**Product:** a free-standing spin rinse dryer for silicon wafers

**Who needs it and why**
- Small wafer lines and laboratories clean 100 mm wafers in wet baths. The wafers must then be rinsed and dried without spots or handling.
- Lots come singly, so the machine takes one cassette at a time.
- We expect to build 200 a year.

**What it must do**
- Take one standard cassette: 25 wafers of 100 mm, slots 4.76 mm apart, 143 mm long, about 0.63 kg loaded.
- Finish at least 150 wafers an hour.
- Run recipes at up to 2,500 rpm.
- End the rinse when the waste water reaches a set purity, up to 15 megohm cm.
- Always stop with the wafers held safely in their slots, ready to unload.

**Safety**
- The door must stay shut while wafers turn, also after a loss of power or nitrogen. Staff must be able to free it afterwards.
- An emergency stop must be within reach at the front and at the rear.

**Size and handling**
- At most 550 mm wide, 800 mm deep and 1,750 mm high, door shut, loose hoses and cord excluded.
- Loading height 900 to 1,300 mm.
- At most 150 kg dry. One person rolls it into place, then levels it on a floor that is up to 15 mm out.

**Site supplies**
- One 120 V, 15 A outlet.
- Deionised water, 1.7 to 2.1 bar, at most 10 l/min; 1/2 inch flare.
- Nitrogen, 2.1 to 2.4 bar, at most 150 l/min; 3/8 inch flare.
- Drain 1 NPT; exhaust 1-1/2 inch pipe union.

**Environment**
- Clean room at about 20 °C, with splashes of water.
- Nothing that water or gas touches before the wafers may rust or shed particles. No oil.

# The design

**What spinning wafers asks of the machine**

I rate the rotor at 2,800 rpm (293 rad/s), above the 2,500 rpm recipes. A loaded rotor of about 7 kg whose centre of mass lies 0.2 mm off its axis then pulls round with 7 × 0.0002 × 293² = 120 N. Gas lines see 2.4 bar and water lines 2.1 bar.

**1. One cassette on the axis of spin**

Two cassettes side by side would balance each other, but together they are 242 mm wide. One centred cassette sweeps a circle of only 154 mm. Lots come singly, so the pair would also need a dummy load each time. I centre one cassette. The rotor is 241 mm across, and its front ring has a 156 mm opening, notched for the cassette's flanges.

**2. An axis that leans back 9 degrees**

On a level axis, water stands in the bowl and nothing keeps the cassette from creeping to the door. At 9 degrees the 246 mm deep bowl falls 38 mm to a drain at its back. The door leans shut by its own weight, and past a right angle it stays open.

**3. Electronics above, water below**

The stand has room for the controller, but there every leak would drip on it. So the controller and mains module sit on two shelves at the top, the chamber in the middle, and exhaust pipe and drip pan in the stand. This puts the door's centre about 1,100 mm up.

**4. A bowl the rotor can leave by the door**

- Bore 305 mm. Nozzle heads reach in to a radius of 142.3 mm, which leaves 21.8 mm to the rotor.
- The mouth is 286 mm, so the rotor comes out through it with 22.5 mm to spare all round.
- Bowl and rotor are welded, mainly from 316L.

**5. A door seal that is also the lock**

A flat gasket round the mouth needs perhaps 1 N/mm, or 900 N, and a latch opposite the hinge would take half of that by hand. Instead, a polycarbonate window enters the mouth, and an FKM ring in its groove is inflated with nitrogen. At 1.7 bar, where a pressure switch proves the lock, the ring presses with 5 × π × 286 × 0.17 = 760 N.

Its pilot valve is bistable and fed through a check valve, so the seal stays up when power fails, and also when nitrogen fails, as long as no other pilot valve draws on the trapped gas. A hand valve behind a screwed rear cover vents it.

**6. Motor on the spindle, three seals before the bearings**

A belt would shed dust. A 375 W frameless motor sits directly on the shaft and gives 1.3 N m. Spray first meets a labyrinth with 1 mm gaps, then a greased two-lip seal on a hardened sleeve, then a magnetic-fluid seal. A weep hole lies between the last two.

**7. Stopping upright without the motor**

The motor could hold an angle, but only under power and with hands in the rotor. A nitrogen cylinder with 85 N pushes a 2:1 lever, whose roller turns a heart cam to its notch. The cam rises 10.5 mm in half a turn, so the torque is 170 N × 3.34 mm = 0.57 N m before friction. It fires while the rotor still turns slowly, so that the roller doesn't stop on the cam's nose.

**8. A chamber that floats**

Bolted down, the chamber would pass its whole 120 N into the cabinet. It stands on four rubber mounts of about 80 N/mm: √(4 × 80,000 / 32 kg) = 100 rad/s, or 950 rpm. That lies between the slow spins of 500 to 600 rpm and the fast one of 2,000. But it is only the upright bounce: sideways the rubber is softer, so sway and rocking have still to be worked out, and the mounts changed if these meet the slow spins. The front panel stands 4 mm in front of its face plate and 3 mm clear of the door's edge.

**9. Clean valves**

Four valves have PTFE bodies and one-piece PTFE diaphragms, worked by nitrogen. Direct solenoids would bring heat and metal close to the water. The 40 mm piston on its 10 mm stem gives π/4 × (40² − 10²) × 0.21 = 247 N, against 160 N of spring when open.

**10. Rinse and dry**

- Eight nozzles, 22.5 mm apart, spray along the rotor.
- Waste water falls through a chip screen into a small cup that keeps the resistivity probe covered. A weir keeps water from the exhaust.
- Drying nitrogen passes four drillings in a heated steel block. A thermostat holds the block near 70 °C, and the gas leaves at about 60 °C. Two 290 W blankets warm the bowl.

**11. Brackets against tipping**

On feet 350 mm apart, a sideways push of 122 × 9.81 × 175 / 1,556 = 135 N at the top would tip the machine; IEC 61010-1 asks for a fifth of its weight, 239 N. So four floor brackets are bolted down, with M8 anchors to suit the floor. The two on one side hold (239 − 135) × 1,556 / (175 + 239) = 391 N. Each is clamped to its lug by an M8 screw in an upright slot, which at 15 N m grips with about 1,400 N.

That push is for a machine in use; while it rolls, it must stand a tilt of 10 degrees. Even with its centre of mass as high as the door's, this takes 1,100 × tan 10° = 194 mm each way, and castors swung inward give only 152 to the sides and 138 to front and rear. For rolling, the brackets are therefore set 10 mm off the floor, where their slots end on the screws. They reach 255 mm to the sides and 261 to front and rear, and touch down within 6 degrees. One that bears the whole weight on its edge is bent most at its 9 mm slot, with 1,197 × 46 / ((40 − 9) × 8² / 6) = 167 MPa; 304 yields at about 205.

**Making 200 a year**

- *Cabinet, door and drain box:* polypropylene plate and strip, routed or sawn, and hot-gas welded where it needn't come apart. It doesn't rust, and flat parts need no moulds. Grooves and rebates locate the plates for welding.
- *Stand:* 304 flat bar, 50 × 12 mm, welded, on a coated 12 mm steel floor plate. The floor brackets are bent from 8 mm 304 plate.
- *Bowl:* laser-cut, rolled or bent, and welded, with a turned mouth ring. Welding distorts it, so the spindle's seat is milled afterwards.
- *Rotor:* turned plate, milled ring and rails. Sockets and dowels hold them for welding.
- *Shaft, seal housing and motor housing:* turned, with mating seats cut or ground in one holding.
- *Nozzles:* 1,600 a year, injection-moulded in PVDF.
- *Door seal:* compression-moulded. *Drip pan:* vacuum-formed.

**Bought parts**

Motor, drive, bearings, rotary seals, cylinder, pilot valves, pressure switches, filter, heaters, probe, pipe fittings, castors, feet, mounts, power supplies, buttons and fasteners.

**Order of assembly**

1. Weld the stand frame, screw it to the floor plate, and add castors, feet and drip pan.
2. Weld the tray with its valve panel and bolt it on. Fit the valves, heater and filter while all is open.
3. Build the motor with its positioner. Weld the bowl, mill its seat, and add manifolds, blankets, seals and motor.
4. Set the chamber on its mounts, then fit hose, rotor and door.
5. Lower the shroud over it. Slide in the power module from the rear and the controller from the front.
6. Add drain box and exhaust pipes, and test every joint before the rear panel and side cover close the cabinet.
7. Fit the stand's panels, then the front panel, and last the floor brackets.

**Check against the brief**

| Target | Verdict |
|---|---|
| Cassette | Met: it sweeps 154 mm, the opening is 156 mm |
| 150 wafers an hour | To be tested: a 400 s recipe plus 50 s of stopping and handling gives 200 |
| 2,500 rpm | To be tested: motor and rotor are rated for 2,800, but the drag of seals and air isn't measured |
| Rinse ends on purity | To be tested |
| Stops ready to unload | To be tested against the drag of the seals; missed after an emergency stop or a loss of power, when the cylinder isn't fired and the rotor stops at any angle. A buffered supply must keep controller, speed sensor and pilot valve alive until the roller lies in the cam's notch. Missed too without nitrogen, as the cylinder would draw on the door seal's gas: it needs a reservoir and check valve of its own |
| Door stays shut | Missed: a hard pull could open it; grip to be tested, see below |
| Emergency stops | Met: one on the fascia, one at the rear, both about 1,480 mm up |
| Width 550 mm | Met: 430 over the panels, 478 with castors swung out, 510 over the floor brackets |
| Depth 800 mm | Met: 681 from drain box to stand panels |
| Height 1,750 mm | Met: 1,556, or 1,576 on raised feet |
| Loading height | Met: about 1,100 mm |
| 150 kg | Estimated 122 kg, to be weighed; a tenth more still passes |
| Rolling, levelling 15 mm | Levelling met: the feet lift 20 mm with 15 mm of thread left. Rolling met: castors for 240 kg, and raised floor brackets that catch a tilt of 10 degrees, see 11 |
| 120 V, 15 A | Not shown: ratings add up to 375 + 375 + 580 + 85 = 1,415 W, or 11.8 A; losses and power factor come on top, to be measured. US code gives one plug-in machine 12 A of a 15 A circuit, so the controller must hold the blankets off at full motor power |
| Water 10 l/min | About 8 at 2.1 bar, to be measured |
| Nitrogen 150 l/min | Drying takes about 135 at 2.4 bar, through a 2.5 mm orifice. In the 10 s blow-out of the water manifold, the eight 1.5 mm nozzles alone could pass 135 × 8 × 1.5² / 2.5² = 390 by area, so a 2 mm orifice at the gas header meters it. Its gas is cold and hasn't lost 0.3 bar in the heater: 135 × 2² / 2.5² × 3.4 / 3.1 × √(333 / 293) = 101. Both flows are to be measured, and whether 10 s still clear the manifold is to be tested |
| Site connections | Met: flares of 1/2 inch for water and 3/8 inch for nitrogen, 1 NPT drain, 1-1/2 inch exhaust union |
| Clean wetted parts | Stainless steel, fluoropolymers, silicone, FKM and polycarbonate, besides the static eliminator's emitters; particle count to be tested. "No oil" stays open: lip seal and valve pistons carry PFPE grease, hinge pin and bearings are greased too, and the magnetic seal's fluid has an oil base. The buyer must be asked whether that is allowed |
| Splashes | Not shown: the rocker breakers have no sealing caps, and the cable hole and vent socket at the rear are open; all need splash covers, then a spray test |

**Weak spots, all still open**

- The lock holds by friction. At a coefficient of 0.3 it grips with 230 N, so a pull of about 120 N on the handle could open it. The door switch then brakes the rotor, but not at once. Anyone can pull that hard, so the door needs a spring-shut bolt, sensed to be home before the rotor starts, and drawn only at standstill or by a hand release behind the rear cover; it takes room on the face plate.
- After a loss of power the rotor takes about 10 s to stop, and freeing the door means unscrewing a cover. The buyer must say whether staff may need a tool for that.
- The valve diaphragms' bending life is unproven: the web's strain must be worked out, and a batch cycled to failure, before release.
- The drip pan holds about 1.4 l. It doesn't catch leaks from the drain box behind the cabinet, and a leak ahead of the water valve must be shut off at the house valve. A pan under the box and an inlet shut-off worked by the leak sensor must be added.

The bolt, the buffered supply, the cylinder's reservoir and check valve, the pan under the drain box, the inlet shut-off and the splash covers aren't in the model that follows. The bolt's place on the face plate, its drive and its hand release have still to be worked out, and so have the supply's charge and its wiring past the contactor. I won't release the machine without them.

design.py (build123d, millimetres) builds the pieces and their assembly, and ends with product, the parts list, where each made piece names the folder of its shop programs. Its other words: bodies: what moves as one, the first standing still; joins: how the copies of a body hold; joints: a tree, each at 0 in the pose drawn; flexible: thin and springy; stops: copies that meet at the end of a range; loops: pins that close a linkage; springs: their two ends; cables: drawn only; order: each copy with the way it comes from, and how far; show: about six seconds of the product at work; along: threaded on before the wire is fixed; bends: pressed aside as the other moves; yearly: how many are made in a year; spec: the ratings, loads, sizes and flows of such a product; drives: what moves each axis; tools: tool points with their payload. Part 1 of 8:

FILE: design.py
"""Spin rinse dryer: one chamber on a stand, for a cassette of 25 wafers of 100 mm.

+x is the machine's front and -y its left side. The chamber has a frame of its own: u to the right,
v up the slanted front, w out of the bowl along its axis, with w = 0 on the steel face plate.
"""

from functools import cache
from math import atan2, copysign, cos, degrees, hypot, inf, radians, sin, sqrt, tan

from build123d import *


# Screws: head diameter, head height, key size; nuts: across flats, height
CAP_HEAD = {3: (5.5, 3, 2.5), 4: (7, 4, 3), 5: (8.5, 5, 4), 6: (10, 6, 5), 8: (13, 8, 6)}
BUTTON_HEAD = {3: (5.7, 1.65, 2), 4: (7.6, 2.2, 2.5), 5: (9.5, 2.75, 3), 6: (10.5, 3.3, 4), 8: (14, 4.4, 5)}
SUNK_HEAD = {4: (9, 2.5, 2.5)}
INSERT_D, INSERT_L, INSERT_HOLE_L = {4: 5, 5: 6}, 6, 7  # brass heat-set inserts
NUT = {4: (7, 3.2), 5: (8, 4.7), 6: (10, 5.2), 10: (16, 8.4), 12: (18, 10.8)}
CLINCH_NUT, CLINCH_SHANK_L = {3: (4.2, 6.3, 1.5), 4: (5.4, 7.9, 2)}, 0.9  # self-clinching: shank, body, height
THIN_NUT = {12: (18, 6), 14: (21, 7), 20: (26, 7)}
WASHER = {4: (4.3, 9, 0.8), 5: (5.3, 10, 1), 6: (6.4, 12, 1.6), 8: (8.4, 16, 1.6), 12: (13, 24, 2.5)}
SMALL_WASHER, LARGE_WASHER, BONDED_SEAL = (6.4, 11, 1.6), (5.3, 15, 1.2), (6.7, 10, 1)
CLEAR = {3: 3.4, 4: 4.5, 5: 5.5, 6: 6.6, 8: 9}
COUNTERBORE = {5: 9.5, 6: 11}
WASHER_WELL = {8: 18}
G18, G14, G12, G34, G1 = 9.73, 13.16, 20.96, 26.44, 33.25  # pipe threads G1/8, G1/4, G1/2, G3/4 and G1
THREAD = {3: (0.5, 2.5), 4: (0.7, 3.3), 5: (0.8, 4.2), 6: (1, 5), 8: (1.25, 6.8), 10: (1.5, 8.5), 12: (1.75, 10.2), 16: (1.5, 14.5),
          G18: (0.907, 8.8), G14: (1.337, 11.8), G12: (1.814, 19),
          G34: (1.814, 24.5), G1: (2.309, 30.75)}  # pitch, tap drill
PORT_RING = {G18: (9.8, 1), G34: (26.5, 2), G1: (33.3, 2)}  # O-rings under the shoulders of the drain box's fittings
GLAND = {12: (15, 21), 16: (19, 25), 20: (24, 28)}  # cable glands: across flats, height
GLAND_THREAD_L = 8
GLAND_NUT = {12: (17, 5), 16: (22, 5), 20: (26, 6)}
RUN_OUT = 2.5  # pitches of drilled hole under a blind thread
EDGE = 0.5  # chamfer on turned edges
GROOVE_DEPTH = 0.78  # of an O-ring's cord
PLUG_D, PLUG_H, PLUG_GRIP = 14, 5, 0.1  # white caps over the panel screws

# Cabinet
DEPTH, WIDTH, HEIGHT = 606, 410, 1556
HALF = WIDTH / 2
WALL = 12
INNER = HALF - WALL
SEAM = 0.5
TILT = 9
STAND_TOP, TRAY_TOP, KINK_Z = 785, 841, 1315
SLANT_X = DEPTH - 1  # where the slanted front meets the tray
FASCIA_X = SLANT_X - (KINK_Z - TRAY_TOP) * tan(radians(TILT))
FRONT_T, FASCIA_T, FRONT_LIP = 12, 15, 6  # front panel and fascia, and their lips over the sides
TOP_T = 8
DADO, DADO_PLAY, DADO_R = 3, 0.2, 3  # the grooves that locate welded plates: depth, play, end radius
HOUSED = 2 * (INNER + DADO)  # width of what lies between the shroud's sides

# Stand
CASTOR_H, FLOOR_T, FLOOR_CORNER_R, FLOOR_EDGE = 82, 12, 1, 0.5
FLOOR_TOP = CASTOR_H + FLOOR_T
BAR_W, BAR_T = 50, 12
BAR_Y = HALF - BAR_T / 2
LEGS = [(x, y) for x in (BAR_W / 2, DEPTH - BAR_W / 2) for y in (-BAR_Y, BAR_Y)]
LEG_SCREW_X, BAR_THREAD_L = 15, 16
LEG_SCREWS = [(x + s * LEG_SCREW_X, y, CASTOR_H) for x, y in LEGS for s in (-1, 1)]
RAIL_Z = STAND_TOP - BAR_W / 2
CROSS_X = BAR_W - BAR_T / 2
SKIN_T, SKIN_LAP, SKIN_EDGE, SKIN_WELL = 10, 2, 1.5, 7.5
SKIN_SCREW_X, SKIN_SCREW_Z, SKIN_MIDDLE_Z = 23, (180, 683), 750
SKIN_SCREWS = [(x, z) for x in (SKIN_SCREW_X, DEPTH - SKIN_SCREW_X) for z in SKIN_SCREW_Z] + [(DEPTH / 2, SKIN_MIDDLE_Z)]
CROSS_RAILS = [(CROSS_X, RAIL_Z), (DEPTH - CROSS_X, RAIL_Z), (DEPTH - CROSS_X, SKIN_SCREW_Z[0])]
APRON_X, APRON_SCREW_Y = DEPTH - CROSS_X + BAR_T / 2, 165  # the stand's front panel
APRON_SCREWS = [(s * APRON_SCREW_Y, z) for _, z in CROSS_RAILS[1:] for s in (-1, 1)]
FOOT_D, FOOT_X, FOOT_Y = 34, (18, 570), 175
# Each foot runs in a tapped boss under the floor plate: lifted 20 off its castors, the machine still stands on 15 of thread
FOOT_BOSS_D, FOOT_BOSS_H, FOOT_HOLE_D, FOOT_SPIGOT_H = 22, 25, 14, 3
FOOT_NOTCH, FOOT_NOTCH_R = (30, 25), 6  # in the front panel's lower corners: the feet wind up into them for rolling
FEET = [(x, y) for x in FOOT_X for y in (-FOOT_Y, FOOT_Y)]
# Four brackets are bolted to the floor, as drawn. For rolling they are set 10 off it, at the ends of their slots, and catch the machine if it tips
FLOOR_BRACKET, FLOOR_BRACKET_X, ANCHOR_Y = (40, 50, 68, 8), (62, DEPTH - 62), 34  # width, reach, height, thickness
FLOOR_BRACKET_SCREW_Z, FLOOR_BRACKET_SLOT, BRACKET_LUG = 35, (25, 55), (28, 12, 60)
CASTOR_X, CASTOR_Y = 143, 174
CASTORS = [(x, y) for x in (CASTOR_X, DEPTH - CASTOR_X) for y in (-CASTOR_Y, CASTOR_Y)]
CASTOR_HEADINGS = (182, 180, 238, 180)
CASTOR_PLATE, CASTOR_PLATE_T, CASTOR_HOLES = 62, 2.5, 48
WHEEL_D, WHEEL_W, WHEEL_TRAIL, AXLE_D = 63, 28, 22, 8
AXLE_Z, FORK_HALF = WHEEL_D / 2 - CASTOR_H, WHEEL_W / 2 + 1 + CASTOR_PLATE_T
PAN, PAN_X = (500, 380, 10), DEPTH / 2
PAN_WALL, PAN_FLOOR = 2.8, 2.3  # as the sheet thins in forming
PAN_DRAFT, PAN_CORNER_R, PAN_OUTER_R, PAN_INNER_R = 5, 20, 6, 4.5
LEAK_SENSOR, LEAK_SENSOR_AT = (30, 14), (110, -140, FLOOR_TOP + PAN_FLOOR)

# Tray
TRAY_H = TRAY_TOP - STAND_TOP
TRAY_SIDE_T, TRAY_FLOOR_T = 20, 15
TRAY_INNER = HALF - TRAY_SIDE_T
TRAY_FLOOR_Z = STAND_TOP + TRAY_FLOOR_T
GRIP_X, GRIP, GRIP_DEPTH = 267, (131, 28), 16
SILL_X, SILL_TOP = 570, 858.5  # front sill
REAR_SILL, PANEL_THREAD_L = (20, 16), 15
PEG, PEG_X, PEG_HOLE_DEPTH, PEG_PLAY = (6, 24), (60, 520), 12.5, 0.2  # dowels that locate the shroud on the tray
WEEPS, TRAY_WEEP_D = [(75, -100), (130, -100)], 12  # a leak runs through these into the drip pan
TRAY_BOLT_Y = 140
TRAY_BOLTS = [(x, s * TRAY_BOLT_Y, TRAY_FLOOR_Z) for x, _ in CROSS_RAILS[:2] for s in (-1, 1)]

# Rear panel: places are (y, z)
REAR_X, REAR_T, REAR_TOP = -4, 10, 1427
REAR_IN = REAR_X + REAR_T
SHELF_TOPS = (1333, REAR_TOP)
SHELF_HOLE_AT, SHELF_HOLE_D = (70, -140), 70
SHELF_SCREW_Y = 140
SILL_SCREW_Y, SILL_SCREW_Z = 174, TRAY_FLOOR_Z + REAR_SILL[1] / 2
SILL_POST, SILL_POST_Z, POST_SCREW_Z = (20, 20, 90), TRAY_FLOOR_Z + REAR_SILL[1], 896  # it stands on the sill's right end
SILL_POST_Y = TRAY_INNER - SILL_POST[1] / 2
REAR_SCREWS = [(-SILL_SCREW_Y, SILL_SCREW_Z), (SILL_POST_Y, POST_SCREW_Z), *((s * SHELF_SCREW_Y, SHELF_TOPS[0] - WALL / 2) for s in (-1, 1))]
DRAIN_PLATE_SCREWS = [(y, SILL_SCREW_Z) for y in (SILL_SCREW_Y, -60)]
SILL_SCREWS = [(0, y, z - TRAY_FLOOR_Z) for y, z in (REAR_SCREWS[0], *DRAIN_PLATE_SCREWS)]
SOCKET_AT, SOCKET, SOCKET_D, SOCKET_CORNER_R = (-156, 1259), (50, 57, 15), 42, 2
CABLE_HOLE_AT, CABLE_HOLE_D = (-140, 1117), 56
COVER_AT, COVER, COVER_T, COVER_LAP = (-12, 1052), (160, 168), 3, 15
COVER_SCREWS, COVER_NOTCH_D = [(0, s * (COVER[1] - COVER_LAP) / 2) for s in (-1, 1)], 18
# A cover in the right side, at (x, z), opens the bay behind the bowl: gas heater, earth bar and the motor's nuts
SIDE_COVER_AT, SIDE_COVER, SIDE_COVER_T = (212, 1105), (230, 390), 5
SIDE_COVER_SCREWS = [(s * (SIDE_COVER[0] - COVER_LAP) / 2, k * 165) for s in (-1, 1) for k in (-1, 0, 1)]
GAS_INLET_AT, WATER_INLET_AT, SPARE_AT = (168, 1045), (168, 1001), (144, 971)
GAS_INLET_D, WATER_INLET_D, SPARE_D = 14, 20, 20
GAS_INLET_OUT, WATER_INLET_OUT, INLET_IN = 30, 61, 23
# Both inlets ride on a bracket of the valve panel, whose face stands in a notch of the rear panel
INLET_AT, INLET_X, INLET_FACE, INLET_GAP = (GAS_INLET_AT[0], (GAS_INLET_AT[1] + WATER_INLET_AT[1]) / 2), REAR_X + 3, (40, 92), 1.5
INLET_WEB, INLET_FOOT, INLET_SCREWS = 23, 34, [(26, s * 30) for s in (-1, 1)]  # the web lies right of the inlets, foot and screws left
TUBE_D, TUBE_BORE = 9.53, 6.35  # 3/8 inch PFA tube
UPPER_TOP = 1535
UPPER_WINDOW_AT, UPPER_WINDOW = (42, 1477), (212, 75)

# Chamber frame
BOWL_Y = 22
PANEL_W = 4  # gap between the floating face plate and the front panel
FRONT_W = PANEL_W + FRONT_T
SLANT_V = -262.5
U, V, W = Vector(0, 1, 0), Vector(-sin(radians(TILT)), 0, cos(radians(TILT))), Vector(cos(radians(TILT)), 0, sin(radians(TILT)))
X, Y, Z = Vector(1, 0, 0), Vector(0, 1, 0), Vector(0, 0, 1)
BOWL_ORIGIN = Vector(SLANT_X, BOWL_Y, TRAY_TOP) - V * SLANT_V - W * FRONT_W
BOWL = Plane(BOWL_ORIGIN, x_dir=U, z_dir=W).location

# Front panel and door: places are (u, v)
FRONT_V = (-260, 217)
OPENING = [(-167, -216), (48, -216), (162, -102), (162, 90), (86, 165), (-167, 165)]
OPENING_R, OPENING_CHAMFER = 16, 4
STOP_AT, START_AT = (148, -162), (148, -214)
WELL_D, WELL_CHAMFER = 39, 3
FRONT_SCREW_Y, FRONT_SCREW_V, FRONT_WELL = 178, (-248, 199), 3.5
FRONT_SCREWS = [(s * FRONT_SCREW_Y - BOWL_Y, v) for v in FRONT_SCREW_V for s in (-1, 1)]
HEADER = (20, 25)  # bar behind the front panel's top edge
DOOR_T, DOOR_GAP = 12, 3
DOOR_W = FRONT_W - DOOR_T
HINGE_U, HINGE_W = -152.5, DOOR_W + DOOR_T / 2
HINGE_V = (-161, 115)  # the blocks' faces toward the door
HINGE_BLOCK_U, HINGE_BLOCK_L, HINGE_BLOCK_H, HINGE_BLOCK_R = (-162, -131.5), 46, 17, 12
HINGE_SCREW_U, HINGE_SCREW_V, HINGE_SEAT = -141.5, (8.5, 39), 9
HINGE_SCREWS = [(HINGE_SCREW_U, v + s * d) for v, s in zip(HINGE_V, (-1, 1)) for d in HINGE_SCREW_V]
PIN_D, PIN_L, PIN_IN_BLOCK = 6, 40, 16
PIN_TIGHT, PIN_FREE = PIN_D - 0.08, PIN_D + 0.1  # the pins' holes in the door and in the blocks
HINGE_WELL_D, HINGE_EDGE, DOOR_CORNER_R, PIN_HOLE_DEPTH = 11.5, 0.8, 4.5, PIN_L - PIN_IN_BLOCK + 1
DOOR_END_PLAY = 2  # under the upper block: the warm door grows more than the steel that carries the blocks
TONGUE_U, TONGUE_V = HINGE_U - DOOR_T / 2, (HINGE_V[0] + SEAM, HINGE_V[1] - DOOR_END_PLAY)
BACKER_U, BACKER_L, BACKER_T = (-168, -132), 52, 6  # tapped plates behind the hinge blocks
HINGE_RIB, HINGE_RIB_V = (6, 30), (-215, 170)  # flat bar on edge beside them: it bears the open door's pull on its hinges
# Nitrogen reaches the door seal through the lower hinge block, its hollow pin, the door and the window
SEAL_GAS_D, SEAL_GAS_R, SEAL_GAS_ANGLE, SEAL_GAS_RING, SEAL_GAS_WELL, DOOR_PLUG_L = 3, 122, 210, (4, 1.5), 7.5, 3.5
SEAL_GAS_WAY = Vector(cos(radians(SEAL_GAS_ANGLE)), sin(radians(SEAL_GAS_ANGLE)))
SEAL_GAS_AT = SEAL_GAS_WAY * SEAL_GAS_R
HINGE_PORT_V, HINGE_PORT_D, HINGE_PORT_HOLE = sum(HINGE_SCREW_V) / 2, 4, 13
HINGE_PORT_AT = (HINGE_U, HINGE_V[0] - HINGE_PORT_V)
PIN_BORE, PIN_RING, PIN_RING_Z, PIN_GROOVE = 2.8, (4.5, 1), (4, PIN_L - 4), 1.4
PIN_MOUTH_D, PIN_MOUTH_ANGLE = 7, 18  # the lead-ins for the pin's O-rings in door and block, to ISO 3601-2
DOOR_GAS_WAYS = [(SEAL_GAS_AT.Y + 2 - TONGUE_V[0], (HINGE_U, TONGUE_V[0], DOOR_T / 2), Y),
                 (SEAL_GAS_AT.X + 2 - TONGUE_U, (TONGUE_U, SEAL_GAS_AT.Y, DOOR_T / 2), X), (DOOR_T / 2 + 2, SEAL_GAS_AT, Z)]  # depth, start, way
DOOR_SWING = 147
VIEW_D = 150
WINDOW_D, WINDOW_T, WINDOW_SCREW_R = 282, 15, 115
SEAL_D, SEAL_ROOT_D, SEAL_WIDE, SEAL_AT, SEAL_WALL = 283.5, 269, 8, 3, 1.5
SEAL_BEAD = (0.25, 2)  # on each lip, squeezed by the groove's flanks: height, width
HANDLE_AT, HANDLE, HANDLE_SCREW_V, HANDLE_EDGE_R = (146, -6), (16, 116, 36), 48, 2
HANDLE_SCREWS = [(HANDLE_AT[0], HANDLE_AT[1] + s * HANDLE_SCREW_V) for s in (-1, 1)]
DOOR_MAGNET, MAGNET_HOLE, MAGNET_PLUG_L = (6, 6), 6.1, 2  # shut in under a welded plug
SWITCH_AT, SWITCH_SLOT, SWITCH_SCREW_V, SWITCH_FLANGE_T, SWITCH_H = (153, 70), (12, 12), 12.5, 3, 8
SWITCH_SCREWS = [(SWITCH_AT[0], SWITCH_AT[1] + s * SWITCH_SCREW_V) for s in (-1, 1)]
DOOR_MAGNET_OFFSET = 8  # the reed lies along v, and the magnet's pole faces its lower end: its middle is a dead spot
DOOR_MAGNET_AT = (SWITCH_AT[0], SWITCH_AT[1] - DOOR_MAGNET_OFFSET)

# Bowl
FACE_T, FACE_U, FACE_V = 3, (-175, 168), (-238, 176)
RING_D, MOUTH_D, RING_L = 295, 286, 13
BOWL_D, SHELL_T, BOWL_DEPTH = 305, 2, 246
BOWL_R = BOWL_D / 2
SHELL_R = BOWL_R + SHELL_T
CHANNEL_TURN, CHANNEL_HALF_ANGLE, CHANNEL_R, CHANNEL_BEND = 11, 13, 188, 12
CHANNEL_HALF = SHELL_R * sin(radians(CHANNEL_HALF_ANGLE))
SPOUT_D, SPOUT_WALL, SPOUT_L, SPOUT_R = 32, 1.5, 45, 173
SPOUT_AT = (SPOUT_R * sin(radians(CHANNEL_TURN)), -SPOUT_R * cos(radians(CHANNEL_TURN)))
BACK_T, BACK_D, BACK_V, BACK_HOLE_D = 8, 317, -200, 70
BACK_W = -BOWL_DEPTH - BACK_T
BACK_SEAT_D, BACK_SEAT_DEPTH = 140, 0.5  # the spindle's seat, faced after the bowl is welded
SEAT_W = BACK_W + BACK_SEAT_DEPTH
# the back is clamped by these, on the mill and in the welding jig
SPOUT_HOLE_D, JIG_HOLES = SPOUT_D + 0.2, [(s * 100, -175) for s in (-1, 1)]
WATER_ANGLE, NOZZLE_COUNT, NOZZLE_FIRST_W, NOZZLE_PITCH, NOZZLE_THREAD, NOZZLE_L = 31, 8, -44, 22.5, 8, 15
NOZZLE_HOLE, NOZZLE_TAP_DEPTH = NOZZLE_THREAD + 0.4, 13.5
NOZZLE_FLATS, NOZZLE_HEX_H, NOZZLE_HEAD_H, NOZZLE_CONE, NOZZLE_ORIFICE, NOZZLE_MOUTH, DRAFT = 12, 5, 10, (6, 10.5, 3), 1.5, 3, 1
VANE_D, VANE_L, VANE_Z, VANE_GRIP, VANE_BEAD, SWIRL_D = 4, 3, -4.5, 0.08, 0.1, 3.4
VANE_SLOT, VANE_SLANT, VANE_WEB, VANE_JET = 1.4, 30, 2.2, 0.8
NOZZLE_W = [NOZZLE_FIRST_W - k * NOZZLE_PITCH for k in range(NOZZLE_COUNT)]
NOZZLE_SEAT_R = BOWL_R - 0.15
WATER_W = (NOZZLE_W[0] + NOZZLE_W[-1]) / 2
WATER_MANIFOLD, WATER_GALLERY_D, WATER_GALLERY_L, WATER_GALLERY_Z, WATER_GASKET_T = (200, 20, 30), 8, 186, 19, 2
WATER_GASKET_R = SHELL_R - 0.35
GAS_ANGLE, GAS_W, GAS_HOLE_X, GAS_HOLE_D = 135, -97, 11, 12
GAS_MANIFOLD, GAS_GASKET_T, GAS_STUD_X = (110, 28, 22), 3, 45
GAS_GASKET_R = SHELL_R - 0.7
IONISER_H, EMITTER_RING, EMITTER_WELL = 22, (4, 1), 6.5
PURGE_ANGLE, PURGE_W, PURGE_D, PURGE_WALL, PURGE_L = 60, -190, 6.35, 0.9, 25
SHELL_HOLES = ((WATER_ANGLE, NOZZLE_HOLE, NOZZLE_W), (GAS_ANGLE, GAS_HOLE_D, [GAS_W - GAS_HOLE_X, GAS_W + GAS_HOLE_X]),
               (PURGE_ANGLE, PURGE_D + 0.15, [PURGE_W]))
BLANKET_ANGLES, BLANKET_ARC, BLANKET_L, BLANKET_T, BLANKET_W = (200, -22), 73, 152, 1.5, -202  # 6 x 7.75 inch
PORT_D, PORT_PITCH, PORT_DEPTH = G14, THREAD[G14][0], 9.5
PUSH_IN_THREAD, PUSH_IN_DEPTH, PUSH_IN_H = 5, 5.5, 16.7  # fittings for the 4 mm pilot tubes
PURGE_UNION_L, PURGE_UNION_GRIP = 29, 15
DRY_ORIFICE = 2.5  # it meters the drying nitrogen: about 135 l/min at 2.4 bar, of which the heater takes 0.3
BLOW_OUT_ORIFICE = 2  # it meters the blow-out: about 101 l/min of cold nitrogen, where the nozzles alone could pass 390
BYPASS_ORIFICE = 0.4  # about 0.1 l/min trickles past the water valve to the drain, so that the supply doesn't go stale
EARTH_STUD_AT, EARTH_STUD_L, STAND_EARTH_Y = (-60, 110), 12, -50
RING_TERMINAL_T, RING_TERMINAL_L, RING_TERMINAL_BARREL = 0.8, 17.8, 4.9
FITTING_H, FITTING_STUD, ELBOW_H, ELBOW_ARM, CHECK_VALVE_L = 26, 7, 32, 22, 30  # tube fittings
CORNER_H = CHECK_VALVE_L + ELBOW_H

# Cradle
CHEEK_U, CHEEK_T, CHEEK_FOOT, CHEEK_X, CHEEK_V, CHEEK_HEEL = 125, 3, 34, (190, 550), (-215, -105), 30
# On mounts of about 80 N/mm the chamber bounces near 950 rpm, between the slow and the fast spin
MOUNT_D, MOUNT_H, MOUNT_U, MOUNT_X = 30, 30, 144, (235, 500)
MOUNTS = [(x, BOWL_Y + s * MOUNT_U) for x in MOUNT_X for s in (-1, 1)]
MOUNT_WELL, MOUNT_SET = 8, 4  # the cheeks' slots are so much longer than wide: they take up the cradle's welding errors
CRADLE_Z = TRAY_FLOOR_Z + MOUNT_H

# Rotor
ROTOR_D, ROTOR_OPENING_D, ROTOR_FRONT_W, ROTOR_RING_T = 241, 156, -58, 5
ROTOR_BACK_W, ROTOR_PLATE_T = -220, 10
RAIL_L = ROTOR_FRONT_W - ROTOR_RING_T - ROTOR_BACK_W
ROTOR_NOTCH_U, ROTOR_NOTCH_V, ROTOR_EDGE = 69, 53, 1
ROTOR_HOLE_R, ROTOR_HOLE_D = 94.5, 14
BALANCE_HOLES = [(20, 106, 13), (-40.5, 98, 13), (0, 113, 6), (0, -113, 6), (108, -26, 6), (95.5, -52, 7)]
LOWER_RAIL = [(28.5, -56), (34.5, -56), (34.5, -53.5), (37.5, -50.5), (53, -66), (45, -74), (28.5, -57.5)]
RAIL_SLANT, RAIL_LEAD_IN = 45, 6
RAIL_NOTCH_Z, RAIL_NOTCH, RAIL_NOTCH_V = (40, 78, 116), 5, -60
# The cassette's feet locate it; upper rails and side rods stand 1 or more off it, as it grows 0.5 in the drying heat
UPPER_RAIL = [(53, 48.5), (61.5, 48.5), (61.5, 37), (65, 37), (65, 52.5), (57, 52.5), (57, 69), (53, 69)]
UPPER_LEAD_IN = (2.5, 10)  # on both faces that guide the cassette's flange: flare, length
UPPER_HOLE_V, UPPER_HOLE_Z, UPPER_HOLE_D = 60.5, 9, 12
SIDE_ROD_AT, SIDE_ROD_D, SIDE_ROD_BEND, SIDE_ROD_R, SIDE_ROD_OUT, SIDE_ROD_END = (59, 19), 9.5, 65, 15, 16, 24
SIDE_ROD_KNEE, SIDE_ROD_LEG = RAIL_L - SIDE_ROD_OUT / tan(radians(SIDE_ROD_BEND)), 31
SIDE_RODS = [(s * SIDE_ROD_AT[0], SIDE_ROD_AT[1]) for s in (-1, 1)]
RETAINER_V, RETAINER_ROD_D, RETAINER_L, SLEEVE_D = 55.5, 9, 152, 13
RETAINER_BAR_V, RETAINER_TAB, RETAINER_WEB, RETAINER_ROOT_R, RETAINER_LEAD_IN = (57, 84), (24, 8), 6.5, 6.5, 13
SLEEVE_BORE, SLEEVE_L, SLEEVE_SEAT_D = RETAINER_ROD_D - 0.1, RETAINER_L - 6, SLEEVE_D + 0.1
RETAINER_KNURL = (8, 22)  # from and to: it bites the sleeve's inner end
BALANCE_ROD_AT, BALANCE_ROD_D = (30.5, -106), 5
# It is welded by thick feet: at top speed the welds bear 62 MPa, and the shank 200
BALANCE_FOOT_D, BALANCE_FOOT_H, BALANCE_BLEND = 8, 1.5, 4
# Blind holes in the plate's back balance the loaded rotor in its second plane
TRIM_D, TRIM_DEPTH, TRIM_R, TRIM_ANGLE, TRIM_STEP = 12, 3.5, 105, -52, 10
TRIM_HOLES = [Vector(TRIM_R, 0, -ROTOR_PLATE_T).rotate(Axis.Z, TRIM_ANGLE + k * TRIM_STEP) for k in (-1, 0, 1)]
# For welding, the rods stand in sockets and each milled bar on a dowel at either end
ROD_SOCKET, SOCKET_PLAY, DOWEL, DOWEL_HOLE = 3, 0.1, (2, 6), (2.05, 3.2)
DOWEL_SOCKET = (2.3, DOWEL_HOLE[1])  # in plate and ring
PLUG_WELD_D = 5.5  # the side rods are also welded from behind the plate
LOWER_DOWEL, UPPER_DOWEL, RETAINER_DOWEL = (47, -68), (55, 65), (0, 81.5)
DOWELS = [(s * u, v) for u, v in (LOWER_DOWEL, UPPER_DOWEL) for s in (-1, 1)] + [RETAINER_DOWEL]
ROTOR_SCREW_U, ROTOR_SCREW_SEAT = 42, 5
ROTOR_SCREWS = [(u, 0) for u in (-ROTOR_SCREW_U, 0, ROTOR_SCREW_U)]
PILOT_D, PILOT_H = 40, 2

# Cassette and wafers, to the standards wafer slots 100 and wafer 100
WAFER_D, WAFER_T, WAFER_FLAT, WAFER_V = 100, 0.525, 32.5, -3
SLOT_COUNT, SLOT_FIRST, SLOT_PITCH, SLOT_WIDE, CASSETTE_L = 25, 14.53, 4.76, 1.7, 143
SLOT_Z = [SLOT_FIRST + k * SLOT_PITCH for k in range(SLOT_COUNT)]
CASSETTE_WALL = [(29, -56), (34, -56), (34, -43.5), (53, -24.5), (53, 44), (60.5, 44), (60.5, 47.5), (47.5, 47.5), (47.5, -21), (29, -39.5)]
SLOT_U = 51
CASSETTE_TRAVEL = 260

# Spindle and motor, with places along w
DRIVE_W = ROTOR_BACK_W - ROTOR_PLATE_T
DRIVE_D, DRIVE_T, HUB_D, HUB_END_W = 104, 11, 30, -260
WEAR_SLEEVE_D, WEAR_SLEEVE_BORE = 35, HUB_D - 0.02  # the lip seal runs on it
WEAR_LEAD_IN = (1.5, 4)  # it opens the seal's lips as the hub goes in: flare, length
# A labyrinth keeps the spray from the lip seal: the seal housing's collar stands in a groove of the drive plate's slinger
COLLAR, COLLAR_H, COLLAR_DRAIN, LABYRINTH_GAP, SLINGER_D = (56, 62), 4, 6, 1, 74
SLINGER_W = DRIVE_W - DRIVE_T - COLLAR_H
SLINGER_GROOVE = (COLLAR[0] - 2 * LABYRINTH_GAP, COLLAR[1] + 2 * LABYRINTH_GAP)
NOSE_D, NOSE_KEY, NOSE_KEY_W = 20, (6, 20), -245
FLANGE_D, STUD_R, STUD_L, SPIGOT_D, SPIGOT_H = 136, 60, 45, 70, 3
# The motor seats on its flange alone: its spigot ends short, and the front bearing has room behind it, which the wave washer keeps open
SPIGOT_SHORT, FRONT_BEARING_ROOM = 0.3, 0.1
STUD_COLLAR, STUD_RELIEF = (8, 1.2), (10, 2.5)  # a stud's weld collar, and the room for it in the seal housing
LIP_SEAL, FLUID_SEAL = (WEAR_SLEEVE_D, 52, 7), (32, 47, 10)
FLUID_SEAL_RING, DRIVE_O_RING = (44.6, 1.5), (48, 2)
WEEP_D, WEEP_Z = 4, -6
FRONT_BEARING, REAR_BEARING, ROLLER = (25, 33.6, 52, 15), (20, 28.6, 47, 14), (5, 8.5, 16, 5)  # bore, inner ring, outside, width
FRONT_BEARING_W, REAR_BEARING_W = -274, -358
FLUID_SEAL_W = FRONT_BEARING_W + 0.1
HOUSING_W, HOUSING_END_W, HOUSING_D, HOUSING_FLANGE_T = FRONT_BEARING_W - SPIGOT_H, -360, 104, 10
HOUSING_O_RING = (78, 2.5)
STATOR_D, STATOR_BORE, STATOR_L, STATOR_W, WINDING_H, STATOR_RIM = 85, 63, 13, -318, 5.5, 2.2
MAGNET_D, MAGNET_BORE, MAGNET_L = 61.8, 51, 17
MAGNET_W = STATOR_W + (MAGNET_L - STATOR_L) / 2
MOTOR_LEAD_W, MOTOR_LEAD_D, MOTOR_GLAND, MOTOR_GLAND_SEAT, MOTOR_GLAND_R = -341, 9, 16, 23, 50.5
CAP_END_W, CAP_SCREW_R, WAVE_H = -380, 47, 2.2
REAR_BEARING_END_W = REAR_BEARING_W - REAR_BEARING[3]
TAIL_D, TAIL_KEY, TAIL_THREAD, TAIL_END_W = 16, (5, 20), 12, -442
TAIL_LAND, TAIL_RELIEF = 2, (9.4, 3.5)  # the land centres the washer; the relief's diameter and width
CAM_W, CAM_T, CAM_R, CAM_HUB_D = -396, 8, (19.5, 30), 26
CAM_NOTCH_R, CAM_NOSE_R = 6, 1
# Holes lighten the cam's lobe
CAM_HOLES = [(d, Vector(r, 0).rotate(Axis.Z, angle)) for d, r, angles in ((12, 20.5, [0]), (9.5, 19.5, [-40, 40])) for angle in angles]
DISC_W, DISC_T, DISC_D, DISC_SLOTS, DISC_FLAT = -420, 2, 72, 12, 6.5
TAIL_SHOULDER_W, DISC_FLAT_W = DISC_W - DISC_T + 0.2, DISC_W + 1
SHAFT_KEYS = ((NOSE_D, NOSE_KEY, NOSE_KEY_W), (TAIL_D, TAIL_KEY, CAM_W))
DRAWBOLT_DEPTH, CENTRE_D = 16, 7
SEAT_FIT, SEAT_SHORT = 0.01, 0.5  # bearing seats k5; each ends short of the hub that clamps its ring

# Positioner
STROKE, LEVER_ARM, LEVER_T, LEVER_WIDE, LEVER_W = 25, 45, 6, 16, -409
LEVER_SWING = degrees(atan2(STROKE / 2, 2 * LEVER_ARM))
SEATED = 23.4  # of the stroke: the roller lies in the cam's notch, with the cylinder's whole force on it
LEVER_SEATED = LEVER_SWING + degrees(atan2(SEATED - STROKE / 2, 2 * LEVER_ARM))
PIVOT_AT, PIVOT_D, PIVOT_BUSH_D = (-33, LEVER_ARM * cos(radians(LEVER_SWING))), 8, 10
CLEVIS_AT, CLEVIS_L = (PIVOT_AT[0] - STROKE / 2, PIVOT_AT[1] - 2 * LEVER_ARM), 16
CLEVIS_PIN_D, CLEVIS_SECTION, CLEVIS_NOSE, CLEVIS_GAP, CLEVIS_THROAT, CLEVIS_STUD = 5, (12, 14), 6, LEVER_T + 0.4, 11, (6, 10)
LEVER_SLOT = (2, CLEVIS_PIN_D + 0.1)
CYLINDER_SIDE, CYLINDER_L, CYLINDER_HOLES, CYLINDER_ROD_D, CYLINDER_NOSE = 39.5, 64, 26, 10, 6
CYLINDER_U = CLEVIS_AT[0] - CLEVIS_L - CYLINDER_NOSE
CYLINDER_PORT_Z = (-6, 6 - CYLINDER_L)
BRACKET_T, BRACKET_U, BRACKET_V, BRACKET_REACH = 5, 52, (-68, 56), 52
BRACKET_W = CAP_END_W - BRACKET_T
SENSOR_SCREW_V, SENSOR_FLANGE_T, SENSOR_BACK = 9.5, 3, 10

# Drain box and pipes
BOX_D, BOX_Y, BOX_Z, BOX_WALL, BOX_END, LID_T = 69, (-20, 156), (694, 868), 6, 12, 10
LID_PLUG, BOX_THREAD_L, BOX_REBATE = 5, 14, 2
BOX_X = REAR_X - BOX_D / 2
BOX_MID_Y = sum(BOX_Y) / 2
BOX_INSIDE = (BOX_D - 2 * BOX_WALL, BOX_Y[1] - BOX_Y[0] - 2 * BOX_END)
BOX_SCREW_Z = (826, 856)
BOX_SCREWS = [(y, z) for y in (BOX_Y[0] + BOX_END / 2, BOX_Y[1] - BOX_END / 2) for z in BOX_SCREW_Z]
WEIR_Y, WEIR_TOP, SCREEN_Z, LEDGE_H = 84, 826, 776, 12
# The screen is a basket, narrow enough to lift out level past the hose
SCREEN, SCREEN_T, SCREEN_TAB_H, SCREEN_GRIP_D = (41, 82, 8), 1, 92, 20
SCREEN_HOLE_D, SCREEN_PITCH, SCREEN_HOLES = 4, 6, (5, 12)
SCREEN_AT, SCREEN_SEAT, SCREEN_WELL_R = (-5, 44.5), 4, 3.5  # on its ledge: from the box's middle and from its probe end
HOSE_BORE, HOSE_D, HOSE_W, HOSE_L, HOSE_CLAMP_W = 31.75, 38, -266, 335, -282
GROMMET_HOLE, GROMMET_FLANGE, GROMMET_BARB, BULKHEAD_HOSE_D = 44, 50, 47, 50
CUP, CUP_Z, CUP_WALL, CUP_R = (43, 80, 30), 712, 3, 7  # it keeps the probe under water
# Its foot reaches the box's floor, so that its weld runs right round the probe's port; a recess clears the probe's thread
CUP_FOOT, CUP_RECESS = (6, CUP_Z - BOX_Z[0] - BOX_END), (28, 2.5)
PROBE_AT, PROBE_D, PROBE_OUT = (-43, 723), G34, 52
TEST_PLUG_AT, TEST_PLUG_D = (-17, 725), G18
STUB_AT, STUB_L, STUB_SEAT, STUB_HOLE_D, LID_EDGE = (-31, 3), 86, 2, 16, 1
# Schedule 40 PVC: outside, wall, fitting's hub, socket depth, elbow's corner to the socket's floor
VENT_PIPE, DRAIN_PIPE, EXHAUST_PIPE = (21.3, 2.8, 28, 19, 14), (33.4, 3.4, 41.5, 22, 20), (48.3, 3.7, 57, 30, 28)
DRAIN_Y, TEE_Z, TEE_HALF, TEE_BRANCH, OUTLET_L = 18, 608, 38, 42, 118
ADAPTER_L, OUTLET_FLATS = 47, (38, 8)
VENT_AT, VENT_TOP = (-18.5, -103), 930
# Box and riser hang on a plate of their own, so that the rear panel comes off alone. The seam runs behind them: (y, z)
DRAIN_PLATE_TOP, RISER_TAB = BOX_Z[1] + LID_T, 22
DRAIN_PLATE_SEAM = [(WIDTH, DRAIN_PLATE_TOP), (VENT_AT[1] + RISER_TAB, DRAIN_PLATE_TOP), (VENT_AT[1] + RISER_TAB, VENT_TOP + RISER_TAB),
                    (VENT_AT[1] - RISER_TAB, VENT_TOP + RISER_TAB), (VENT_AT[1] - RISER_TAB, BOX_Z[0]), (WIDTH, BOX_Z[0])]
BUSH_FLATS = (24, 5)  # it shuts the riser's upper elbow and takes the water's bypass
BRANCH_WAY = Vector(VENT_AT[0] - BOX_X, VENT_AT[1] - DRAIN_Y, 0).normalized()
BRANCH_L = hypot(VENT_AT[0] - BOX_X, VENT_AT[1] - DRAIN_Y) - (TEE_BRANCH - VENT_PIPE[3]) - VENT_PIPE[4]
EXHAUST_Y, EXHAUST_Z, UNION_X, UNION_D, UNION_L, UNION_NUT_L = 118, (565, 233), 15, 90, 64, 29
EXHAUST_X = 190
HANGER_ROD_L, HANGER_ROD_IN, HANGER_BAND, HANGER_BOSS_H, HANGER_THREAD_L = 150, 9, (20, 2), 42, 12

# Valve panel, with places as (y, z)
BULKHEAD_X, BULKHEAD_TOP = 90, 1240
# The motor draws out through the window with its positioner and gland, once the tubes that cross it are undone
BULKHEAD_WINDOW, BULKHEAD_WINDOW_R = [(-118, 945), (96, 945), (96, 1118), (4, 1118), (4, 1092), (-118, 1092)], 10
VALVE_Z, VALVE_Y = 1195, (155, 15, 85, -55)  # water, blow-out, idle purge, dry
VALVE_SIDE, VALVE_SCREWS, VALVE_BODY_H, VALVE_PORT_Z, VALVE_SEAT_Z = 48, 36, 27.5, 11, 21
VALVE_BASE, VALVE_FIXINGS = (VALVE_SIDE, 76, 6), [(s * 17, s * 31) for s in (-1, 1)]
DISC_SPRING, DISC_SPRING_COUNT, DISC_STACK_H = (4.2, 8, 0.4), 4, 1.8  # under each screw's head: 210 N, and 0.6 of travel for the PTFE's creep
DIAPHRAGM_D, DIAPHRAGM_RIM_T, DIAPHRAGM_HUB, BONNET_SPIGOT_H = 42, 2, (7.5, 3), 1.5
BONNET_MOUTH, BONNET_RELIEF = (35.5, 2.2), (31, 4.2)  # room for the web: diameter, depth
RIM_LAND_D, RIM_LAND_H, RIM_CRUSH = 39, 0.3, 0.04  # the land seals on the body: the disc springs keep about 3 MPa on it
# The web is an arch 14 long over a span of 12.4, so it bends through the lift and is never taut: thickness, radius and crest of its underside
WEB_T, WEB_R, WEB_CREST, WEB_BLEND = 0.4, 8.3, 2, 1
BONNET_GAP = 0.5  # the bonnet's flange stands clear of the body, so the screws' whole load passes through the rim
DIAPHRAGM_Z, BONNET_SPIGOT_D = VALVE_BODY_H + BONNET_GAP - BONNET_SPIGOT_H, DIAPHRAGM_D - 0.1
BONNET_H, BONNET_GUIDE, VALVE_CAP_T, PISTON_D, STEM_D, VALVE_LIFT = 35, 12, 6, 40, 10, 2
VALVE_ROOM_D, VALVE_SEAT_D, VALVE_WAY_D, VALVE_OUTLET_Y, VALVE_CORNER_R = 34, 6, 7, 9, 3
VALVE_PILOT_D, VALVE_VENT_D, POPPET_STUD, POPPET_TAP_DEPTH = 2, 3, (4, 9), 10.5
VALVE_PILOT_Z, VALVE_PILOT_R, VALVE_WEEP_Z = 7.5, 14, 3.5
PISTON_Z, PISTON_H, PISTON_POCKET = 13, 20, 16
SLIDING_SQUEEZE = 0.175  # of the piston's and the stem's O-rings, which lie dry behind the diaphragm and go in with PFPE grease
SPRING_D, SPRING_WIRE, SPRING_TURNS, SPRING_FREE = 25, 2.5, 3, 32  # 140 N when shut, against 90 N at most of line pressure on the diaphragm
POPPET_LIP, POPPET_RECESS = (6.5, 9.2), 0.5  # the lip's diameters: it bears about 4 MPa on the seat
GAS_HEADER, GAS_HEADER_AT, GAS_GALLERY_D, SIDE_PORT_DEPTH = (210, 24, 22), (10, 892), 8, 8.5
GAS_GALLERY_L, GAS_HEADER_SCREWS = 190, [(-97, -8.5), (40, 8.5)]
SUPPLY_SWITCH_X = -40  # the supply's pressure switch, along the header
PILOTS_AT, PILOTS, PILOT_COUNT, PILOT_PITCH = (GAS_HEADER_AT[0] - GAS_HEADER[0] / 2 - CORNER_H, 1070), (46, 130, 20), 6, 17
PILOT_SCREWS, SOLENOID_H, PILOT_INLET_L, PILOT_OUTLET_L = [(s * 15, s * 59) for s in (-1, 1)], 36, 14, 10
# The door seal's line passes a hand valve behind the rear cover, and then a block that carries its pressure switch
RELEASE_AT, RELEASE, RELEASE_FOOT, RELEASE_LEVER_L, RELEASE_PORT_Z = (-24, 1104), (25, 17, 48), (44, 17, 3), 24, (40, 28)
RELEASE_SCREWS = [(s * 17, 0) for s in (-1, 1)]
SEAL_BLOCK_AT, SEAL_BLOCK, SEAL_BLOCK_PORT_Z, SEAL_BLOCK_SCREWS = (-136, 932), (20, 44, 20), 7, [(0, s * 18) for s in (-1, 1)]
# The cartridge lies dry in the heater's block. The gas meets only the block, in four passes: 4.7 W/K, which bring it to about 60 C
HEATER_AT, HEATER, CARTRIDGE, CARTRIDGE_Z, CARTRIDGE_PLAY = (40, 1204), (180, 40, 30), (12.7, 130), 14, 0.05
HEATER_BORE_L, HEATER_THREAD_L, HEATER_PORT_X, HEATER_PORT_DEPTH, HEATER_EARTH_X = 142, 13, -70, 12, -50
PASS_D, PASS_Y, PASS_Z, PASS_TURN_X, PASS_PLUG_L = 5, 10.5, (7, 20), (-82, 66), 3
PASS_L = HEATER[0] / 2 + PASS_TURN_X[1] + PASS_D / 2 + 1
# Drillings, each as length, mouth and way. The pressure switch shuts the first, and welded plugs the others
HEATER_PASSES = [(PASS_L, (-HEATER[0] / 2, s * PASS_Y, z), X) for s in (1, -1) for z in PASS_Z[::-1]]
HEATER_TURNS = [*((PASS_Z[1] + PASS_D / 2 + 1, (PASS_TURN_X[1], s * PASS_Y, 0), Z) for s in (1, -1)),
                (HEATER[1] / 2 + PASS_Y + PASS_D / 2 + 1, (PASS_TURN_X[0], HEATER[1] / 2, PASS_Z[0]), -Y)]
HEATER_PLUGS = [*HEATER_PASSES[1:], *HEATER_TURNS]
HEATER_SCREWS, HEATER_SCREW_DEPTH, HEATER_STAND, SPACER_D, SPACER_HOLE_D = [(-60, 0), (80, -15), (80, 15)], 10.5, 18, 14, 9
# Half-inch discs on the block: the thermostat, and the cut-out behind it
THERMOSTAT_X, THERMOSTAT_H, THERMOSTAT_FLANGE, THERMOSTAT_SLEEVE, THERMOSTAT_EAR, THERMOSTAT_THREAD_L = (-5, 35), 11, 0.5, 16, 11.9, 6.3
THERMOSTAT_SCREWS = [(x + s * THERMOSTAT_EAR, 0) for x in THERMOSTAT_X for s in (-1, 1)]
EARTH_BAR_AT, EARTH_BAR, EARTH_BAR_SCREW_X, EARTH_WAY_X = (-135, 1205), (62, 9, 6.5), 26, (-15, -5, 5, 15)
FILTER_AT, FILTER_D, FILTER_L, FILTER_CAN = (142, 918), 50, 127, 86  # all nitrogen passes it, downward
FILTER_STAND, FILTER_SCREW_SEAT = 37, 6
PANEL_INSERTS = [*((y - a, VALVE_Z + b) for y in VALVE_Y for a, b in VALVE_FIXINGS), FILTER_AT,
                 *((INLET_AT[0] - a, INLET_AT[1] + b) for a, b in INLET_SCREWS)]
# The leads from the chamber's right side cross the panel's front in two clips, and pass through a slot
TRUNK_Z, TRUNK_CLIP_Y, TRUNK_SLOT_Y, TRUNK_SLOT = 1150, (122, -20), -105, (64, 36)

# Buttons
BUTTON_D, BUTTON_HOLE, BUTTON_TRAVEL = 22, 22.3, 4
BUTTON_NECK, CONTACT_DEPTH, CONTACT_SCREWS, ON_DEPTH = 16, 44, (10, 28), 24
REAR_BUTTON_Z, REAR_STOP_Y, OFF_Y, ON_Y, ON_D = 1476, 112, 40, -17, 12
MAIN_BREAKER_Y = -52  # beside them, in the same window
FRONT_STOP_AT, FRONT_STOP_WALL, FRONT_STOP_WELL_D = (130, 1485), 3, 56

# Power module and controller
SHEET_T = 2
POWER_X = REAR_IN + WALL

POWER, POWER_Y, POWER_FLANGE = (220, 250, 100), UPPER_WINDOW_AT[0], 52
POWER_PANEL_SCREWS = [(s * 115, z) for s in (-1, 1) for z in (32, 88)]
POWER_FACE_SCREWS = [(-3, 23), (96, 23)]
LID_LAP, LID_VENT, LID_VENT_PITCH = 14, (70, 4), 12
POWER_LID_SCREWS = [(x, POWER_FLANGE - LID_LAP / 2) for x in (20, 200)]
POWER_FIXINGS = [(22, s * 95) for s in (-1, 1)]
# Glands in the power box's left flange: x, thread, cable
GLAND_Z, POWER_GLANDS = 20, {"cord": (34, 20, 10), "earth": (61, 12, 5), "mains": (86, 16, 8), "24 V": (111, 12, 5), "stop": (135, 12, 5)}
DIN_Z, DIN_L, DIN_SCREW_Y, DIN_H, DIN_T = 52, 220, 100, 7.5, 1
# Devices on the rail: y, width, height, depth, poles
TERMINALS, CONTACTOR, SUPPLY_24 = (-72, 42, 50, 42, 8), (12, 45, 85, 97, 4), (57, 40, 90, 100, 3)
DIN_SHOULDER, DIN_ROW = 0.7, 0.39  # where a device's terminals lie, as shares of its depth and height
CONTROLLER, CONTROLLER_FLANGE, CONTROLLER_BAY = (400, 342, 76), 40, (353, 81)
CONTROLLER_Z = SHELF_TOPS[0] + (CONTROLLER[2] + SHEET_T) / 2
CONTROLLER_LID_SCREWS = [(x, CONTROLLER_FLANGE - LID_LAP / 2) for x in (-360, -40)]
HARNESS_AT, HARNESS_WINDOW, HARNESS_R, CHASSIS_EARTH_AT = (-100, 50), (120, 42), 10, (-5, 14)  # in the rear wall: (y, z)
BEZEL, BEZEL_T, BEZEL_EDGE, BEZEL_THREAD_L, KEYPAD_SUNK = (384, 98), 12, 1.5, 7.5, 1
BEZEL_Z = CONTROLLER_Z + 1
BEZEL_SCREWS = [(s * 160, z) for s in (-1, 1) for z in (-22, 28)]
CONTROLLER_SCREW_Y, BEZEL_WELL_D, BEZEL_WELL = 184, 8.5, 3
KEYPAD, KEYPAD_Y, RIBBON_SLOT = (290, 74, 1.5), -22, (40, 8)
ROCKER, ROCKER_DEPTH, ROCKER_Y = (14, 28), 32, 142
STANDOFF_D, STANDOFF_H, BOARD_T = 4.2, 8, 1.6
# Units on the controller's floor: middle (from the front wall), size, screw spacing, screws along each side
LOGIC_BOARD = ((-85, -60), (120, 180), (108, 168), 3)
RELAY_BOARD = ((-290, -95), (180, 110), (168, 98), 3)
SUPPLY_5 = ((-115, 110), (100, 51), (90, 40), 2)
MOTOR_DRIVE = ((-290, 70), (192, 168), (182, 156), 2)
BOARD_CORNER_R, BOARD_HOLE_D, SUPPLY_5_TERMINAL_H, MOTOR_DRIVE_H = 2, 3.2, 16, 40
# Upright plugs, from the middle of their board
LOGIC_PLUG_X, MAINS_PLUG_X, MAINS_PLUG_PITCH, MAINS_POLE_PITCH, VALVE_PLUG_X = -42, -68, 16, 7.62, 70
LOGIC_PLUGS = {"keypad": (-LOGIC_PLUG_X, 38),
               **{name: (LOGIC_PLUG_X, y)
                  for name, y in {"stop": -72, "start": -61, "door": -50, "supply pressure": -39, "speed": -26, "leak": -13, "probe": 2,
                                  "relays": 28, "seal pressure": 42, "drive": 56, "5 V": 73}.items()}}
MAINS_PLUGS = ("logic supply", "left blanket", "right blanket", "gas heater", "mains", "drive")
RELAY_PLUGS = {**{name: (MAINS_PLUG_X, (k - 2.5) * MAINS_PLUG_PITCH) for k, name in enumerate(MAINS_PLUGS)}, "pilots": (50, -32),
               **{name: (VALVE_PLUG_X, y)
                  for name, y in {"24 V": -40, "static eliminator": -26, "gas pressure": -14, "logic": 20, "standstill": 44}.items()}}

# Cords
CONTROL_D, CORE_D, EARTH_D = 2, 3, 3.5
BUNDLE_D, TIES = 16.5, [(-17, -160, 970), (-15, -176, 740)]
CORD_CLIP_AT, CORD_CLIP_EYE, CORD_CLIP_T, CORD_CLIP_PILOT = (48, 1205), 18, 1.6, (3.2, 8.5)  # inside the left side: (x, z)
CORD_CLIP_WIDE, CORD_CLIP_TAPPING = 12, (4.2, 9.5)
STOP_CLIP_AT, STOP_CLIP_EYE, STOP_LEAD_D = (385, -120), 10, POWER_GLANDS["stop"][2]  # on the upper shelf
EARTH_CLIP_AT = (-145, 870)  # on the valve panel, for the stand's earth lead: (y, z)
LOOP_AT, LOOP_R, LOOP_L = (57, 100), 29, 130  # the harness's slack behind the controller: its turn, and the length of its legs
LEAD_CLIP_EYE, LEAD_CLIP_T, CHEEK_CLIP_X, CHEEK_CLIP_Z = 9, 1.5, (420, 300), 890
MAINS_PLUG = (44, 34, 84)
MAINS_PLUG_AT = (-260, -275, MAINS_PLUG[1] / 2)
SUPPLY_D, FLARE_NUT_L = 12.7, 24
FLARE_NUT_AT, SUPPLY_WAY = (-257, 360, 524), Vector(-0.15, 1, 0.35)


def at_bowl(u, v, w):
    return BOWL_ORIGIN + U * u + V * v + W * w


def aim(at, way):
    """A place whose z points along way."""
    return Plane(Vector(at), z_dir=Vector(way)).location


def facing_rear(x, y, z):
    """A place on a wall that faces the rear: its x runs to -y, its y up."""
    return Plane((x, y, z), x_dir=-Y, z_dir=-X).location


def facing_front(x, y, z):
    """A place on a wall that faces the front: its x runs to +y, its y up."""
    return Plane((x, y, z), x_dir=Y, z_dir=X).location


def on_shell(angle, radius, w):
    """A place on the bowl's wall, in the chamber's frame: its x along the bowl, its z outward."""
    out = Vector(cos(radians(angle)), sin(radians(angle)), 0)
    return Plane(out * radius + Z * w, x_dir=Z, z_dir=out).location


def circle_of(radius, count=4, start=45):
    return [(radius * cos(radians(start + k * 360 / count)), radius * sin(radians(start + k * 360 / count))) for k in range(count)]


def corners(a, b):
    return [(i * a / 2, j * b / 2) for i in (-1, 1) for j in (-1, 1)]


def unit_screws(unit):
    """Round the rim of a unit in the controller, from its middle."""
    _, _, (a, b), count = unit
    steps = [k / (count - 1) - 0.5 for k in range(count)]
    return [(i * a, j * b) for i in steps for j in steps if i or j]


def hose_z(x):
    """Height of the drain hose's axis at x."""
    spout = at_bowl(*SPOUT_AT, 0)
    return spout.Z - (spout.X - x) * tan(radians(TILT))


HOSE_Y, GROMMET_Z = BOWL_Y + SPOUT_AT[0], hose_z(REAR_X - BOX_WALL / 2)
CONTROLLER_POSTS = [(unit[0][0] + x, unit[0][1] + y) for unit in (LOGIC_BOARD, RELAY_BOARD, SUPPLY_5, MOTOR_DRIVE) for x, y in unit_screws(unit)]


# Features, used inside BuildPart


def block(xs, ys, zs, mode=Mode.ADD):
    """A box between limits; a single number is a width about 0."""
    spans = [sorted(s) if isinstance(s, tuple) else (-s / 2, s / 2) for s in (xs, ys, zs)]
    with Locations(tuple((a + b) / 2 for a, b in spans)):
        Box(*(b - a for a, b in spans), mode=mode)
